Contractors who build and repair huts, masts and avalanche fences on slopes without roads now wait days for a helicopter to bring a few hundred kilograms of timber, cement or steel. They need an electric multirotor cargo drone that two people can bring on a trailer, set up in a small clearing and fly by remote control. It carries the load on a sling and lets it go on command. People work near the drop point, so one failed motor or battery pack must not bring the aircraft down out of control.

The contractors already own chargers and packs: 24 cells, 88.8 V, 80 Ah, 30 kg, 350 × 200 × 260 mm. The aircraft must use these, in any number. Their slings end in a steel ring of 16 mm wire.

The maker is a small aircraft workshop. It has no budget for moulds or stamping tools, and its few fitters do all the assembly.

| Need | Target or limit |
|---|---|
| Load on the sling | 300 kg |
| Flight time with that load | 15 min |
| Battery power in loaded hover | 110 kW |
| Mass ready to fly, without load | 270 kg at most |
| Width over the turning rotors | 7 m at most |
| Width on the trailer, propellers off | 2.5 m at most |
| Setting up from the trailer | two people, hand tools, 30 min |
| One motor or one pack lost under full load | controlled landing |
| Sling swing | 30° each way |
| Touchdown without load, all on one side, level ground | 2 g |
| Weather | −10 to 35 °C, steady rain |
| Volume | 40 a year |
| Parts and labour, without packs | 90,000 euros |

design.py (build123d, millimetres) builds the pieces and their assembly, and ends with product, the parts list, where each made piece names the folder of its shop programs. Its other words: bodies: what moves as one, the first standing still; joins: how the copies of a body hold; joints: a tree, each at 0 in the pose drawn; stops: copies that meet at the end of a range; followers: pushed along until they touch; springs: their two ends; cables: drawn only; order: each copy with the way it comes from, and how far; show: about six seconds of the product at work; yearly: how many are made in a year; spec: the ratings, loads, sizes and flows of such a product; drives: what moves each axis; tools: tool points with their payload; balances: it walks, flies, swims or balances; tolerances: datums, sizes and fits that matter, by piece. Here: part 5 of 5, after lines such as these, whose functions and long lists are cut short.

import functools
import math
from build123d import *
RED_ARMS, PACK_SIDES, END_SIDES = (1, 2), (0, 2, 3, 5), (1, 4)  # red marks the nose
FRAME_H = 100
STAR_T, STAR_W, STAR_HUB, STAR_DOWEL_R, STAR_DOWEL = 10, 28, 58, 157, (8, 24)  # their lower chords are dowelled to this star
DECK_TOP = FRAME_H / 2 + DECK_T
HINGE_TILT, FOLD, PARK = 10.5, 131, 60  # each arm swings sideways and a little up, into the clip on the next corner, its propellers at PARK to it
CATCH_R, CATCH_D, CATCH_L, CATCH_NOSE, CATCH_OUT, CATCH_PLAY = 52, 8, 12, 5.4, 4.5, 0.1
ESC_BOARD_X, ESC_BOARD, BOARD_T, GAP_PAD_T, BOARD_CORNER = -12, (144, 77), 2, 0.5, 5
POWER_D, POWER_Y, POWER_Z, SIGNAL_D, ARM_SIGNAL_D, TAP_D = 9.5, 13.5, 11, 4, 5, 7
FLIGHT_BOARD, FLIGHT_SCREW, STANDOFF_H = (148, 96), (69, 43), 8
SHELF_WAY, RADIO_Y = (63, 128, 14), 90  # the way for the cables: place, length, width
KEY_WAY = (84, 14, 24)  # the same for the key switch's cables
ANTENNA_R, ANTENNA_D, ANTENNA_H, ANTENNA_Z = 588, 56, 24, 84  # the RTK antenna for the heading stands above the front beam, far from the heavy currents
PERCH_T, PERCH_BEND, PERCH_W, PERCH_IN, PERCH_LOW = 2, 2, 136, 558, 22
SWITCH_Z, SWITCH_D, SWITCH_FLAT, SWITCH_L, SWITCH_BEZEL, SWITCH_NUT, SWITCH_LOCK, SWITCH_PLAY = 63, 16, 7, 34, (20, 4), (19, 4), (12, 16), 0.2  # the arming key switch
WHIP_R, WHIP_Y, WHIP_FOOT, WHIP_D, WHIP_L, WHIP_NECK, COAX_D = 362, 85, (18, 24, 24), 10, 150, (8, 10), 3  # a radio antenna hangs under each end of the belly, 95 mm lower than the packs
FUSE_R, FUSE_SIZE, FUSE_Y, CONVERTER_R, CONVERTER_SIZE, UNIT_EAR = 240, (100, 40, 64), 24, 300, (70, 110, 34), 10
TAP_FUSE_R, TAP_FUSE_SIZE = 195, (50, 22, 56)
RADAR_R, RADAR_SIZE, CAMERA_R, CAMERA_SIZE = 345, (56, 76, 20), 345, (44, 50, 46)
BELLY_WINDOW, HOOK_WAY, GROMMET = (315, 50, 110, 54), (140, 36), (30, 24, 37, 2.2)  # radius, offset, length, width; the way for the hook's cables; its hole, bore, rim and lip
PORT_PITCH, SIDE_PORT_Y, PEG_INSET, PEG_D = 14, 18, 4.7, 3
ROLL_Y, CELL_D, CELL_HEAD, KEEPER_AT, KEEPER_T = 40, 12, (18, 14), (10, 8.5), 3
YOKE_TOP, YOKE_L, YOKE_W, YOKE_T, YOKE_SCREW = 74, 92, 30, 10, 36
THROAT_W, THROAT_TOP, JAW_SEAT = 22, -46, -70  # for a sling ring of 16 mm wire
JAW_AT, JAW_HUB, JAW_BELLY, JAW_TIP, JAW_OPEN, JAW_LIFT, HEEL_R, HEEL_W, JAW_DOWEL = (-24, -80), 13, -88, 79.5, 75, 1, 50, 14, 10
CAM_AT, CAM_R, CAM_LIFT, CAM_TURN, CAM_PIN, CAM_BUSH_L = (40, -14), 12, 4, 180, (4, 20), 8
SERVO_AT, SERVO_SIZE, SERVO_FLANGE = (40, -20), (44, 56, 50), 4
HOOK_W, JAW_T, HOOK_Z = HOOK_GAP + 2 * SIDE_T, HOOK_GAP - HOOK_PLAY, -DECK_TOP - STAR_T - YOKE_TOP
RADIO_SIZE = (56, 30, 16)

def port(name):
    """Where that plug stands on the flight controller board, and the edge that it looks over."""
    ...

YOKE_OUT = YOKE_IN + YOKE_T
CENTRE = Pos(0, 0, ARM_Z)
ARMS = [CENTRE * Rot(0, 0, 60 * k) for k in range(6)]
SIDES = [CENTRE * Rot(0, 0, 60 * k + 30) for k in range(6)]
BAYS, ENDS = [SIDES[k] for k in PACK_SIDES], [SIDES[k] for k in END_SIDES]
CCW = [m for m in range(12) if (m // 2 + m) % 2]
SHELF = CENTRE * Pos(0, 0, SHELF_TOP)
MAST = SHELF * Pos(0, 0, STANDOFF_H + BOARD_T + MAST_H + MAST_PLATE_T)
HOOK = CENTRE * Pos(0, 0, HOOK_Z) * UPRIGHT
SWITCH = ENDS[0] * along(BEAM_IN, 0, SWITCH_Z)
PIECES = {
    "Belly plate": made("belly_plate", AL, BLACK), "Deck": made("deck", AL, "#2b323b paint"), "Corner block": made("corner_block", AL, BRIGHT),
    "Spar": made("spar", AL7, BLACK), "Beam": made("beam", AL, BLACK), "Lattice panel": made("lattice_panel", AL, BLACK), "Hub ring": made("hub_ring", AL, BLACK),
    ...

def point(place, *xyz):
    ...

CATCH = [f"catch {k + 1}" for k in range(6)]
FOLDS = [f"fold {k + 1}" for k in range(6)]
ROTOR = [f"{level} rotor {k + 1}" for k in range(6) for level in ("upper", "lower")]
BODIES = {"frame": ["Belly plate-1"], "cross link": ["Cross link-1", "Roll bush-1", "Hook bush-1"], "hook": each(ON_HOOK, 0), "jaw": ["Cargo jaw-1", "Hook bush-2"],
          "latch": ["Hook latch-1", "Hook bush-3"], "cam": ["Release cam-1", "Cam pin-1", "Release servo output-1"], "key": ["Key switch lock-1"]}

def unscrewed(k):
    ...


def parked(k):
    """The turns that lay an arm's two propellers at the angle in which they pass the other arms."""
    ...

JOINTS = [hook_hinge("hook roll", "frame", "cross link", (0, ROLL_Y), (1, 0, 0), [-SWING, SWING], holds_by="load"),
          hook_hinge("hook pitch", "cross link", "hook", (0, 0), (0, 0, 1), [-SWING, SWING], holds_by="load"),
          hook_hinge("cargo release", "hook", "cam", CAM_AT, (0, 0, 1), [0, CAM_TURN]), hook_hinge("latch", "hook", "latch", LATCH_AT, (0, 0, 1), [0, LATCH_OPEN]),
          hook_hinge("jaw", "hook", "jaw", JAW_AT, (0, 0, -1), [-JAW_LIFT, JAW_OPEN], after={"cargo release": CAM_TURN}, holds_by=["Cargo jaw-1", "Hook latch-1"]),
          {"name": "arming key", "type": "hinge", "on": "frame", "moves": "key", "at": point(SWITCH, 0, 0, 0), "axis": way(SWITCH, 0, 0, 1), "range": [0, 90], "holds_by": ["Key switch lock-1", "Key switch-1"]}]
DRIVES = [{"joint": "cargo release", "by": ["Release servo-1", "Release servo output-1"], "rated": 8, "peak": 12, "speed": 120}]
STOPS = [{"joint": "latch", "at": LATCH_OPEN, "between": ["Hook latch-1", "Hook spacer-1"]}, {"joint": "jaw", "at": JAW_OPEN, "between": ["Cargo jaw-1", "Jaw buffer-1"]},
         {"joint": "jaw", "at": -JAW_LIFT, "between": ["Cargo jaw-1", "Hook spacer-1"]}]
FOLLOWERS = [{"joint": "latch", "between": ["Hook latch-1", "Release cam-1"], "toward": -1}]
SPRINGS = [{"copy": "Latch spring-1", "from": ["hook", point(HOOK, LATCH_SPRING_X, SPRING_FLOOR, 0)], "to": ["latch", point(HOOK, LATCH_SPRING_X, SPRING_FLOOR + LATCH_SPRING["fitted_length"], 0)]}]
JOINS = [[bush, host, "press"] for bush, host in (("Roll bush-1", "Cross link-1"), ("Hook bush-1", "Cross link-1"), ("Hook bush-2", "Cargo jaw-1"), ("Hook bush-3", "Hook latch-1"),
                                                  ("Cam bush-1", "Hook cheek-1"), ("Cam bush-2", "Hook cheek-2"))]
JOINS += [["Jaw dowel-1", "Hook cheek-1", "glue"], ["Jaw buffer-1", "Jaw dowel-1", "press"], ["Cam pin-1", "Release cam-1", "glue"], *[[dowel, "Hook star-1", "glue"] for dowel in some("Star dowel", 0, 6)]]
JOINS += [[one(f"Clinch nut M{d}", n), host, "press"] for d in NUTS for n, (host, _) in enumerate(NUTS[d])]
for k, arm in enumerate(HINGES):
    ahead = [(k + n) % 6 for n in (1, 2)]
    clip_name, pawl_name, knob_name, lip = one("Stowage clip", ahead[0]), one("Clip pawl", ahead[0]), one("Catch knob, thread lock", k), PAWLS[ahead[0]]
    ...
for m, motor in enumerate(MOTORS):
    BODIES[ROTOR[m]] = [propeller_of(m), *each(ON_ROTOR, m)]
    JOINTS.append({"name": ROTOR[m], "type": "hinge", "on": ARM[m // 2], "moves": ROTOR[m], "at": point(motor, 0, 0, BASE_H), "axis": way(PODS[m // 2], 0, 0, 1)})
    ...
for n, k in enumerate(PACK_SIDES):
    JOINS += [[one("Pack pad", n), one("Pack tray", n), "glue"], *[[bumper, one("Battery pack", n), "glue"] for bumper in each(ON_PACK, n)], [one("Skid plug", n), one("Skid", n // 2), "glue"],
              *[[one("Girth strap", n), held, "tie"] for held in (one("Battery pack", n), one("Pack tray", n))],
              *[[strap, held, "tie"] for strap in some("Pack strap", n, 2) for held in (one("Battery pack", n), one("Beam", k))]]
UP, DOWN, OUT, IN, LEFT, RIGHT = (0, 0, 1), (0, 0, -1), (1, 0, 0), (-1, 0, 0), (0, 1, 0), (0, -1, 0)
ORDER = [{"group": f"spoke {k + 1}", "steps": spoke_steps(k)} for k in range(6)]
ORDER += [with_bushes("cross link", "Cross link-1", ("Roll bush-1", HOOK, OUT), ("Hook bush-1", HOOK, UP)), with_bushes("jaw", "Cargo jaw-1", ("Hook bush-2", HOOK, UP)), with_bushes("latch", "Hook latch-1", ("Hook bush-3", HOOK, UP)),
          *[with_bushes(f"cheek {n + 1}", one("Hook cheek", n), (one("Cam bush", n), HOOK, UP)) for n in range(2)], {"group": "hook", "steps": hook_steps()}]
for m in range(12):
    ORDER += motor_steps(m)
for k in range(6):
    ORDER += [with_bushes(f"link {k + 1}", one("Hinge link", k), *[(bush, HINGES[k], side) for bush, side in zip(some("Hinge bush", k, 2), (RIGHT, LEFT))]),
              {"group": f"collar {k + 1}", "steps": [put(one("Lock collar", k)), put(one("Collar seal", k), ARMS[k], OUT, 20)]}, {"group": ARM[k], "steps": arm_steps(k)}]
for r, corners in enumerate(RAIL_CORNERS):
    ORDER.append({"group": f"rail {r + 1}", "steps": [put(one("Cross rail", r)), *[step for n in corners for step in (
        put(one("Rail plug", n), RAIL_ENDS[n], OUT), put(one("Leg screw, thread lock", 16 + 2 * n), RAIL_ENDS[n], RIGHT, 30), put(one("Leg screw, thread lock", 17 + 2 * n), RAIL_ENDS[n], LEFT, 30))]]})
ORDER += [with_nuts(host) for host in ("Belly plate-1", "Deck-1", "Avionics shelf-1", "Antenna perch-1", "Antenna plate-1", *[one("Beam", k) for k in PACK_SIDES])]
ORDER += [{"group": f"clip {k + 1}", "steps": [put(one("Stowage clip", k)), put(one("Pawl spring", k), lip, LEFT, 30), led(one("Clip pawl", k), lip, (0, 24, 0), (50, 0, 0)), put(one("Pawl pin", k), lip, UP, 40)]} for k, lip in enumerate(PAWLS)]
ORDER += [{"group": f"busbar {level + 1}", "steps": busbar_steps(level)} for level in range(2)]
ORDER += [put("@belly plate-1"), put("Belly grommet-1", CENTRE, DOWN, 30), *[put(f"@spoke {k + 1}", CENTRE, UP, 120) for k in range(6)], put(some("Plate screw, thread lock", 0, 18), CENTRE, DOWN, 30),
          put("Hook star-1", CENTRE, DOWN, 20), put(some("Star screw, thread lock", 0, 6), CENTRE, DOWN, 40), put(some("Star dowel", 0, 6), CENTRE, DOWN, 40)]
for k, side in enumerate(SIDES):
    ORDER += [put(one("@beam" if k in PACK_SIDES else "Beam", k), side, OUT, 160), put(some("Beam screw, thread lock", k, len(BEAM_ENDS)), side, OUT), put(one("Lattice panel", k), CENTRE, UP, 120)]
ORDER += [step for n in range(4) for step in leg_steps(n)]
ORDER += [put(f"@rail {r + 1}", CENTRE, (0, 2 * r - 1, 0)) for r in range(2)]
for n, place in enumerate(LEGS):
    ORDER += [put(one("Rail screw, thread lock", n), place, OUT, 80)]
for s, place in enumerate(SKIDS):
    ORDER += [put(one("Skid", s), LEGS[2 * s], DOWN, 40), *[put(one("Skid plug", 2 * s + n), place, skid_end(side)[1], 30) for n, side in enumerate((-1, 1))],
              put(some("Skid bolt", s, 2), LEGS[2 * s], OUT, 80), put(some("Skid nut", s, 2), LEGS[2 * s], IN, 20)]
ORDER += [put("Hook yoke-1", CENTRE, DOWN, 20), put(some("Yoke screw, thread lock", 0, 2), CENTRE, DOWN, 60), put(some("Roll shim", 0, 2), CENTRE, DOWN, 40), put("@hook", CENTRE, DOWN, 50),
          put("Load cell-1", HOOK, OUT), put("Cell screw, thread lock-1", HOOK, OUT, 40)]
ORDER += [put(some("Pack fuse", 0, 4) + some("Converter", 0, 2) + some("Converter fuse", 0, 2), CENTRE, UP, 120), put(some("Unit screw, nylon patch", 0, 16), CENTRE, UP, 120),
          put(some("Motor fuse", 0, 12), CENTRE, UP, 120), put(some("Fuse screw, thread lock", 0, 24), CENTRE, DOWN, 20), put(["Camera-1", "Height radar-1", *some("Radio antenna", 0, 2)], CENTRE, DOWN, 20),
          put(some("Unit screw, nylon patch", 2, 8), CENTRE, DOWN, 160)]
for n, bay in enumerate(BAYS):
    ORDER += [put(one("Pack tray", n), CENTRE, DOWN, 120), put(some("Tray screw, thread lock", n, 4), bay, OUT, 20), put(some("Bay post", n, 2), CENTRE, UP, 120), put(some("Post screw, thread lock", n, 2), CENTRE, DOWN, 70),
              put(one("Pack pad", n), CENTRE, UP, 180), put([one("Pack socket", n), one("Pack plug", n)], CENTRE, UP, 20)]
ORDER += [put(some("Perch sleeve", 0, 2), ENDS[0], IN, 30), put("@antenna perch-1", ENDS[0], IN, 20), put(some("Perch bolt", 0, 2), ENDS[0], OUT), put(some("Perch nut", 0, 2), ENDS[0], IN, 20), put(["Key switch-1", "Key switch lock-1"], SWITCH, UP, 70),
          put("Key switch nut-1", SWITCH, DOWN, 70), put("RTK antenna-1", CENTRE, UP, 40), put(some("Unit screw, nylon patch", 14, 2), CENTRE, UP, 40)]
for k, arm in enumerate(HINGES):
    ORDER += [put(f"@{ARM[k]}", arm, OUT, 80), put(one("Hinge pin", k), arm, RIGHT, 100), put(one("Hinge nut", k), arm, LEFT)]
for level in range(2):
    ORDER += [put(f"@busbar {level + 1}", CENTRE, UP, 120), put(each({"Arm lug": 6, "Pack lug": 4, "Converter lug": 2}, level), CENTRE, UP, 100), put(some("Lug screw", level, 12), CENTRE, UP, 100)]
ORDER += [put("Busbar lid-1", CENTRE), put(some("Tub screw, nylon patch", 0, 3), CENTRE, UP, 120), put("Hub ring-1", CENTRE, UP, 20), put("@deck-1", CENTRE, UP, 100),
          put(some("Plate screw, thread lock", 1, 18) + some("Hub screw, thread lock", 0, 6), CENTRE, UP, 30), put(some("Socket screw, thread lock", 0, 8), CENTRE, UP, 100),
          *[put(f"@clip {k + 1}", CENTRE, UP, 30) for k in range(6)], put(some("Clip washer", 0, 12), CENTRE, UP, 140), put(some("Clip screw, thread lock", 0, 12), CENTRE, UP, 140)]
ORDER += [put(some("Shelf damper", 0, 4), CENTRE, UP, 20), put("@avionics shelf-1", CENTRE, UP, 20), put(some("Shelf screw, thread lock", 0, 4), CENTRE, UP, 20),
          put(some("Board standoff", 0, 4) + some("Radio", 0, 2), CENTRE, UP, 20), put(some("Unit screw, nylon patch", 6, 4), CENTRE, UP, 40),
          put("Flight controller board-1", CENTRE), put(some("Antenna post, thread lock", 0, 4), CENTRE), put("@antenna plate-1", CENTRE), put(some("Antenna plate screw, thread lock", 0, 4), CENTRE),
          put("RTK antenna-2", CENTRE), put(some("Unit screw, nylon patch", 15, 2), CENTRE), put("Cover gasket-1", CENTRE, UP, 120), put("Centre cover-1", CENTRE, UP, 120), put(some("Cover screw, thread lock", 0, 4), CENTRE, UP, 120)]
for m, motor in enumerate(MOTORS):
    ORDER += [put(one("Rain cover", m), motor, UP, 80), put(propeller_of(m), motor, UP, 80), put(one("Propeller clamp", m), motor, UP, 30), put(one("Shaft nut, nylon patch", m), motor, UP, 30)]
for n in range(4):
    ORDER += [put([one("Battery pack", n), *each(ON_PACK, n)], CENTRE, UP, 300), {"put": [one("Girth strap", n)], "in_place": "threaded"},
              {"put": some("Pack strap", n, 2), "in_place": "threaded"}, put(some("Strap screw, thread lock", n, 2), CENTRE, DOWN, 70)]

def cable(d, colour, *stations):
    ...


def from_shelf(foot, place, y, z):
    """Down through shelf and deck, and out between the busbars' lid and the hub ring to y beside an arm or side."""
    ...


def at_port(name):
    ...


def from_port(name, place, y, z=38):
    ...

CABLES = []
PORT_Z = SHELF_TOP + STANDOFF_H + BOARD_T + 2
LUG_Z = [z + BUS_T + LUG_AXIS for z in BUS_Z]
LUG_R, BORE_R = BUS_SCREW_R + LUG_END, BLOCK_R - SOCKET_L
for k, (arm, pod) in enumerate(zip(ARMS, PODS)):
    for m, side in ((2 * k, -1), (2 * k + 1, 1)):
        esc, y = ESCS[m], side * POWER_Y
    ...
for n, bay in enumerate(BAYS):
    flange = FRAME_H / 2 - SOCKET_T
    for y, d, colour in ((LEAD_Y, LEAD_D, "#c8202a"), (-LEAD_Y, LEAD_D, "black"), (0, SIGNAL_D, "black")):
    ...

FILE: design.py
for n, (k, sensor, reach, size) in enumerate(zip(END_SIDES, ("camera", "radar"), (CAMERA_R, RADAR_R), (CAMERA_SIZE, RADAR_SIZE))):
    side, hand, face, inlet_z = SIDES[k], 1 - 2 * n, CONVERTER_R - CONVERTER_SIZE[0] / 2, CONVERTER_SIZE[2] / 2 - FRAME_H / 2
    fuse_in, fuse_out = [("frame", side, (TAP_FUSE_R + end * TAP_FUSE_SIZE[0] / 2, 0, TAP_FUSE_SIZE[2] - FRAME_H / 2 - 7), OUT) for end in (-1, 1)]
    CABLES += [cable(TAP_D, "#c8202a", ("frame", side, (LUG_R, 0, LUG_Z[1]), OUT), fuse_in), cable(SIGNAL_D, "#c8202a", fuse_out, ("frame", side, (face, 12, inlet_z), OUT)),
               cable(TAP_D, "black", ("frame", side, (LUG_R, 0, LUG_Z[0]), OUT), ("frame", side, (fuse_in[2][0], -20, inlet_z), OUT), ("frame", side, (face, -20, inlet_z), OUT)),
               cable(SIGNAL_D, "#c8202a", *from_port(f"supply {n + 1}", side, 10), ("frame", side, (face, 40, inlet_z), OUT)),
               cable(SIGNAL_D, "grey", *from_port(sensor, side, -30), ("frame", side, (250, -75, 14), (1, -0.4, -0.3)), ("frame", ARMS[k], (*BELLY_WINDOW[:2], -30), DOWN),
                     ("frame", ARMS[k], (*BELLY_WINDOW[:2], -DECK_TOP), DOWN), ("frame", side, (reach - size[0] / 2 - 20, -70, -75), (0, 1, 0)), ("frame", side, (reach - size[0] / 2, -15, -65), OUT)),
               cable(COAX_D, "black", ("frame", CENTRE, (PORT_PITCH / 2, hand * (RADIO_Y - RADIO_SIZE[1] / 2), PORT_Z), (0, -hand, 0)), *from_shelf((PORT_PITCH / 2, hand * SHELF_WAY[0]), side, 20, 30),
                     ("frame", side, (WHIP_R - 16, WHIP_Y, 0), OUT), ("frame", side, (WHIP_R, WHIP_Y, -16), DOWN), ("frame", side, (WHIP_R, WHIP_Y, WHIP_NECK[1] - DECK_TOP), DOWN))]
NOSE, MAST_X = END_SIDES[0], port("antenna 2")[0]
CABLES += [cable(SIGNAL_D, "grey", *from_port("antenna 1", ARMS[NOSE + 1], -19), ("frame", ARMS[NOSE + 1], (300, -14, 31), OUT), ("frame", ARMS[NOSE + 1], (570, -14, 31), OUT),
                 ("frame", ENDS[0], (ANTENNA_R + 14, 214, 31), RIGHT), ("frame", ENDS[0], (ANTENNA_R + 14, PERCH_W / 2 + 10, ANTENNA_Z + 9), RIGHT), ("frame", ENDS[0], (ANTENNA_R + 14, ANTENNA_D / 2 - 4, ANTENNA_Z + 9), RIGHT)),
           cable(SIGNAL_D, "grey", at_port("antenna 2"), ("frame", CENTRE, (MAST_X, -SHELF_WAY[0], PORT_Z + 15), UP), ("frame", MAST, (MAST_X / 2, -SHELF_WAY[0], -6), UP),
                 ("frame", MAST, (MAST_X / 2, -FLIGHT_BOARD[1] / 2, 9), LEFT), ("frame", MAST, (MAST_X / 2, 4 - ANTENNA_D / 2, 9), LEFT))]
for side, arm in ((1, ARMS[NOSE]), (-1, ARMS[NOSE + 1])):  # the key switch's two cables keep to either side of the bay
    CABLES.append(cable(3, "grey", ("frame", CENTRE, (side * FLIGHT_BOARD[0] / 2, -side * SIDE_PORT_Y, PORT_Z), (side, 0, 0)), *from_shelf((side * KEY_WAY[0], -side * SIDE_PORT_Y), ENDS[0], -side * 28, 30),
                        ("frame", arm, (300, side * 19, 27), OUT), ("frame", arm, (560, side * 19, 27), OUT), ("frame", ENDS[0], (PERCH_IN, -side * 200, 27), (0, side, 0)),
                        ("frame", ENDS[0], (PERCH_IN, -side * 20, SWITCH_Z), (0, side, 0)), ("frame", ENDS[0], (PERCH_IN + 16, -side * 4, SWITCH_Z), OUT), ("frame", SWITCH, (-side * 4, 0, -SWITCH_L), UP)))
# The servo's cable hangs in a loop that follows the cardan; the load cell's keeps close under the star, above the servo's swing, and comes down on the roll axis
SERVO_BACK, CELL_BACK, UNDER_STAR = HOOK_W / 2 + SERVO_SIZE[2], YOKE_OUT + CELL_HEAD[1], YOKE_TOP - 3
for name, shift, end in (("servo", 3, [("frame", HOOK, (HOOK_WAY[1] + 3, ROLL_Y, HOOK_WAY[0]), RIGHT), ("hook", HOOK, (SERVO_AT[0], -75, 120), DOWN), ("hook", HOOK, (SERVO_AT[0], -30, SERVO_BACK), DOWN)]),
                         ("load cell", -3, [("frame", HOOK, (HOOK_WAY[1] - 3, YOKE_TOP - 14, HOOK_WAY[0] - 14), DOWN), ("frame", HOOK, (CELL_BACK + 16, UNDER_STAR, 75), DOWN), ("frame", HOOK, (CELL_BACK + 16, UNDER_STAR, 15), DOWN),
                                            ("frame", HOOK, (CELL_BACK + 16, ROLL_Y + 16, 0), RIGHT), ("frame", HOOK, (CELL_BACK, ROLL_Y, 0), IN)])):
    r, y = HOOK_WAY[0], HOOK_WAY[1] + shift
    CABLES.append(cable(SIGNAL_D, "grey", *from_port(name, ENDS[1], y, 33)[:-1], ("frame", ENDS[1], (r - 16, y, 33), OUT), ("frame", ENDS[1], (r, y, 17), DOWN), ("frame", ENDS[1], (r, y, -DECK_TOP - STAR_T), DOWN), *end))
for side in (-1, 1):
    edge, high = side * FLIGHT_BOARD[0] / 2, STANDOFF_H + BOARD_T + 2
    CABLES.append(cable(3, "grey", ("frame", SHELF, (edge, side * SIDE_PORT_Y, high), (side, 0, 0)), ("frame", SHELF, (edge + side * 14, side * 34, high), (0, side, 0)),
                        ("frame", SHELF, (side * 50, side * (RADIO_Y - 6), high), (-side, 0, 0)), ("frame", SHELF, (side * RADIO_SIZE[0] / 2, side * (RADIO_Y - 6), high), (-side, 0, 0))))


def spin(turns):
    return {ROTOR[m]: 360 * turns * (1 if m in CCW else -1) for m in range(12)}


product = {
    "name": "Heavy-lift multirotor cargo drone", "yearly": 40, "pieces": PIECES, "bodies": BODIES, "joins": JOINS, "joints": JOINTS, "stops": STOPS, "followers": FOLLOWERS, "springs": SPRINGS, "drives": DRIVES,
    # 2950 N on the jaw put 700 N on the sear. At a dry friction of 0.63 the latch needs 23 N m, its tail 610 N, and the cam 4 N m: half of what the servo gives
    "tools": [{"on": "Cargo jaw-1", "at": point(HOOK, 0, JAW_SEAT, 0), "payload_kg": 300}], "balances": True, "cables": CABLES, "order": ORDER,
    "show": [{"move": spin(1), "seconds": 0.6}, {"move": {**spin(5), "cargo release": CAM_TURN}, "seconds": 1.5, "steady": True}, {"move": {**spin(6), "jaw": JAW_OPEN}, "seconds": 0.4, "steady": True},
             {"move": {**{name: spin(7)[name] + turn for k in range(6) for name, turn in parked(k).items()}, **{name: CATCH_OUT for name in CATCH}}, "seconds": 0.8},
             {"move": {name: value for k in range(6) for name, value in unscrewed(k).items()}, "seconds": 0.8}, {"move": {name: FOLD for name in FOLDS}, "seconds": 2.4}],
    "spec": {"grams": 270000, "volts": 88.8, "watts": 110000, "run_hours": 0.25, "use": "outdoor", "rpm": 2245,
             "loads": [{"on": "Cargo jaw-1", "newtons": 2950, "way": [0, 0, -1], "at": point(HOOK, 0, JAW_SEAT, 0)}]},
    # The programs ream the holes of the link pins, the bell pins and the star's dowels piece by piece; the reamer is run through both once more at assembly
    # The hub ring's ends are finished to the spars' shoulders as they stand in the frame; its program has the nominal size
    "tolerances": {"together": [["Arm fitting", "Hinge link"], ["Hook star", "Spar"], ["Hub ring", "Spar"]]},
}
